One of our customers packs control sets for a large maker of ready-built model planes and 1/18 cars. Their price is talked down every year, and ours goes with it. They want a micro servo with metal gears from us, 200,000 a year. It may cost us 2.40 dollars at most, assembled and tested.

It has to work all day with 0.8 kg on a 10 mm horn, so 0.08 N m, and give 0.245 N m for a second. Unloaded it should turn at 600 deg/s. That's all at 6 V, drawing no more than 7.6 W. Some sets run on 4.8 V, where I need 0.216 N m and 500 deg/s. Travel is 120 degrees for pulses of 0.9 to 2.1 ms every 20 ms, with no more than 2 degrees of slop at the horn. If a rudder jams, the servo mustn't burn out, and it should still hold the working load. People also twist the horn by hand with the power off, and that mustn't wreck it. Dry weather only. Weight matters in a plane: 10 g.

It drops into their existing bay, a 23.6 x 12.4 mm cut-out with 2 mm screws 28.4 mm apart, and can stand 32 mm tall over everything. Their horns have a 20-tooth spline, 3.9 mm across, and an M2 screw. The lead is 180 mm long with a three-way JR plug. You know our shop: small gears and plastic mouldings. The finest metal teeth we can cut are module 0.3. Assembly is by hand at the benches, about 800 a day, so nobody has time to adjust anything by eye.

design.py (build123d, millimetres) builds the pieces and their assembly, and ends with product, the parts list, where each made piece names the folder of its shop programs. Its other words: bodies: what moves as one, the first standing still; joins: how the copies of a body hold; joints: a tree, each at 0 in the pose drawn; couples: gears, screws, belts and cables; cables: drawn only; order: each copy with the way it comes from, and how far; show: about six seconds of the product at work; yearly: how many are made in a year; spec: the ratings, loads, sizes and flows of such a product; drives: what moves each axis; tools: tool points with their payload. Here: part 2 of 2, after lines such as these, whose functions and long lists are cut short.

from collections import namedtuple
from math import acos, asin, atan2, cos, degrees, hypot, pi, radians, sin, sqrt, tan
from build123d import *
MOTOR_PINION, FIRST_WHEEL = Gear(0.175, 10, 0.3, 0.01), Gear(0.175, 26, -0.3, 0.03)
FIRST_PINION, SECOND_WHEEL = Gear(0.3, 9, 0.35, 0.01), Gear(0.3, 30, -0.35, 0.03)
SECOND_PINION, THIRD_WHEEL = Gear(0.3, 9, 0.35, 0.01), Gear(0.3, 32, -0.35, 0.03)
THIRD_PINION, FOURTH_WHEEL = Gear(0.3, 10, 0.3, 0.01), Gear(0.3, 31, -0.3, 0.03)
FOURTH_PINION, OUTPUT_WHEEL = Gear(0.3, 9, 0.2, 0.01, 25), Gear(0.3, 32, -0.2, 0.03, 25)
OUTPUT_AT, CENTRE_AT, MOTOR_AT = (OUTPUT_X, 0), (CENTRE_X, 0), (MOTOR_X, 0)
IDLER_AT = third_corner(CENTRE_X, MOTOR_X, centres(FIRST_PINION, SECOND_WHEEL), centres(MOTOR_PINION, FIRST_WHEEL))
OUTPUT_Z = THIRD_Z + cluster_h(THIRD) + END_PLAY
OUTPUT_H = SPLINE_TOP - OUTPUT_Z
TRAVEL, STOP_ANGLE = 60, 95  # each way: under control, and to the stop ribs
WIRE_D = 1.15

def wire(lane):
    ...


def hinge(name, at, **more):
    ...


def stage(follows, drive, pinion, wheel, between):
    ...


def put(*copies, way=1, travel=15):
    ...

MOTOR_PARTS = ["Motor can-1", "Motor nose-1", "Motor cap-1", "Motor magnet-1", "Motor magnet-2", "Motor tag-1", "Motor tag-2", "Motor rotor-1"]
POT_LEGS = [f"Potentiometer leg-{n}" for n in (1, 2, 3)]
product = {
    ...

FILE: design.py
    "joins": [
        ["Motor pinion-1", "Motor rotor-1", "press"],
        ["Second pinion-1", "Second wheel-1", "press"],
        ["Third pinion-1", "Third wheel-1", "press"],
        ["Fourth pinion-1", "Fourth wheel-1", "press"],
        ["Stop peg-1", "Output gear-1", "press"],
        ["Sensor shaft-1", "Output gear-1", "press"],
        ["Centre pin-1", "Middle case-1", "press"],  # both pins are a light push; the blind seats in deck and cover keep them
        ["Idler pin-1", "Middle case-1", "press"],
        ["Motor can-1", "Middle case-1", "press"],  # on crush ribs, up to the deck; the nose centres it
        ["Potentiometer housing-1", "Middle case-1", "press"],  # on the pilot ring's crush ribs, so that it can't turn
        ["Potentiometer housing-1", "Middle case-1", "snap"],
        *[[lead, "Control board-1", "solder"] for lead in ("Motor tag-1", "Motor tag-2", *POT_LEGS)],
        ["Label-1", "Top cover-1", "glue"],
    ],
    "joints": [
        # The controller's 120 deg. Turned by hand without power, it goes on until the peg meets a rib at STOP_ANGLE
        hinge("output", OUTPUT_AT, range=[-TRAVEL, TRAVEL]),
        hinge("fourth gear", CENTRE_AT),
        hinge("third gear", OUTPUT_AT),  # it runs on the output's sensor shaft, which the case bears
        hinge("second gear", CENTRE_AT),
        hinge("first gear", IDLER_AT),
        hinge("rotor", MOTOR_AT),
    ],
    "couples": [
        stage("fourth gear", "output", FOURTH_PINION, OUTPUT_WHEEL, ["Fourth pinion-1", "Output gear-1"]),
        stage("third gear", "fourth gear", THIRD_PINION, FOURTH_WHEEL, ["Third pinion-1", "Fourth wheel-1"]),
        stage("second gear", "third gear", SECOND_PINION, THIRD_WHEEL, ["Second pinion-1", "Third wheel-1"]),
        stage("first gear", "second gear", FIRST_PINION, SECOND_WHEEL, ["First gear-1", "Second wheel-1"]),
        stage("rotor", "first gear", MOTOR_PINION, FIRST_WHEEL, ["Motor pinion-1", "First gear-1"]),
    ],
    # The peak lasts a second; in a jam the controller then falls back to a current that still holds the working load.
    "drives": [{"joint": "output", "by": ["Motor can-1", "Motor rotor-1"], "rated": 0.08, "peak": 0.245, "speed": 600, "brake": False}],
    # The payload hangs on the user's horn, 10 mm from the axis. No horn is fitted, so the point is the spline's end
    "tools": [{"on": "Output gear-1", "at": [*OUTPUT_AT, OUTPUT_Z + OUTPUT_H], "payload_kg": 0.8}],
    # Supply: 4.8 to 6 V from the receiver, 1.3 A at stall, by the red and brown wires (28 AWG, 1.4 A) and the 3 A plug.
    # Logic rail: 4 V, 5 mA, from the board's regulator, for controller and potentiometer.
    # Motor: the board's bridge of four 12 A FETs, each with its own gate drive and pull resistor; its two tags are soldered into the board.
    # Potentiometer: across the logic rail, its filtered wiper on the controller's input; its three legs are soldered into the board.
    # Command: pulses of 0.9 to 2.1 ms on the orange wire, which the board pulls low while it is open. Without pulses the motor coasts; there is no brake or stop button.
    # The three wires are one ribbon, squeezed by a quarter between the beads and the board. 9 mm further in, their bare ends turn up through plated holes.
    "cables": [
        {"d": WIRE_D, "finish": "#5a3028 plastic", "through": wire(1)},
        {"d": WIRE_D, "finish": "#e02a20 plastic", "through": wire(0)},
        {"d": WIRE_D, "finish": "#f09a1c plastic", "through": wire(-1)},
    ],
    "order": [
        {"put": ["Middle case-1"]},
        put("Centre pin-1", "Idler pin-1"),
        {"group": "motor", "steps": [{"put": MOTOR_PARTS}, put("Motor pinion-1")]},
        put("@motor", way=-1, travel=20),
        put("Sensor shaft-1"),  # down to its collar; the three axles are greased before the gears go on
        {"group": "second gear", "steps": [{"put": ["Second wheel-1"]}, put("Second pinion-1")]},
        put("@second gear"),
        put("First gear-1"),
        {"group": "third gear", "steps": [{"put": ["Third wheel-1"]}, put("Third pinion-1")]},
        put("@third gear"),
        {"group": "fourth gear", "steps": [{"put": ["Fourth wheel-1"]}, put("Fourth pinion-1")]},
        put("@fourth gear"),
        {"group": "output", "steps": [{"put": ["Output gear-1"]}, put("Stop peg-1")]},
        put("@output"),  # peg toward the lead; an anvil in the open case bears the shaft's lower end and holds its flats in line
        # All five meshes, the journal and the thrust faces get 0.1 g of white PTFE grease, NLGI 2, before the cover goes on
        put("Top cover-1"),
        put("Potentiometer housing-1", "Potentiometer rotor-1", *POT_LEGS, way=-1),  # at mid travel, the only place where its slot fits
        # The lead is soldered to the board first, and its plug comes with it
        put("Control board-1", way=-1),
        put("Plug-1", "Plug contact-1", "Plug contact-2", "Plug contact-3"),
        put("Bottom cover-1", way=-1),
        put(*[f"Case screw-{n}" for n in (1, 2, 3, 4)], way=-1, travel=20),
        put("Label-1"),
    ],
    "show": [
        {"move": {"output": TRAVEL}, "seconds": 1.2},
        {"move": {"output": -TRAVEL}, "seconds": 2.2},
        {"move": {"output": TRAVEL / 2}, "seconds": 1.6},
        {"move": {"output": 0}, "seconds": 1},
    ],
    "spec": {
        "grams": 10, "volts": 6, "watts": 7.6,
        "loads": [{"joint": "output", "newton_metres": 0.292}],
        "mates": [["Output gear-1", "M2"]],
    },
}
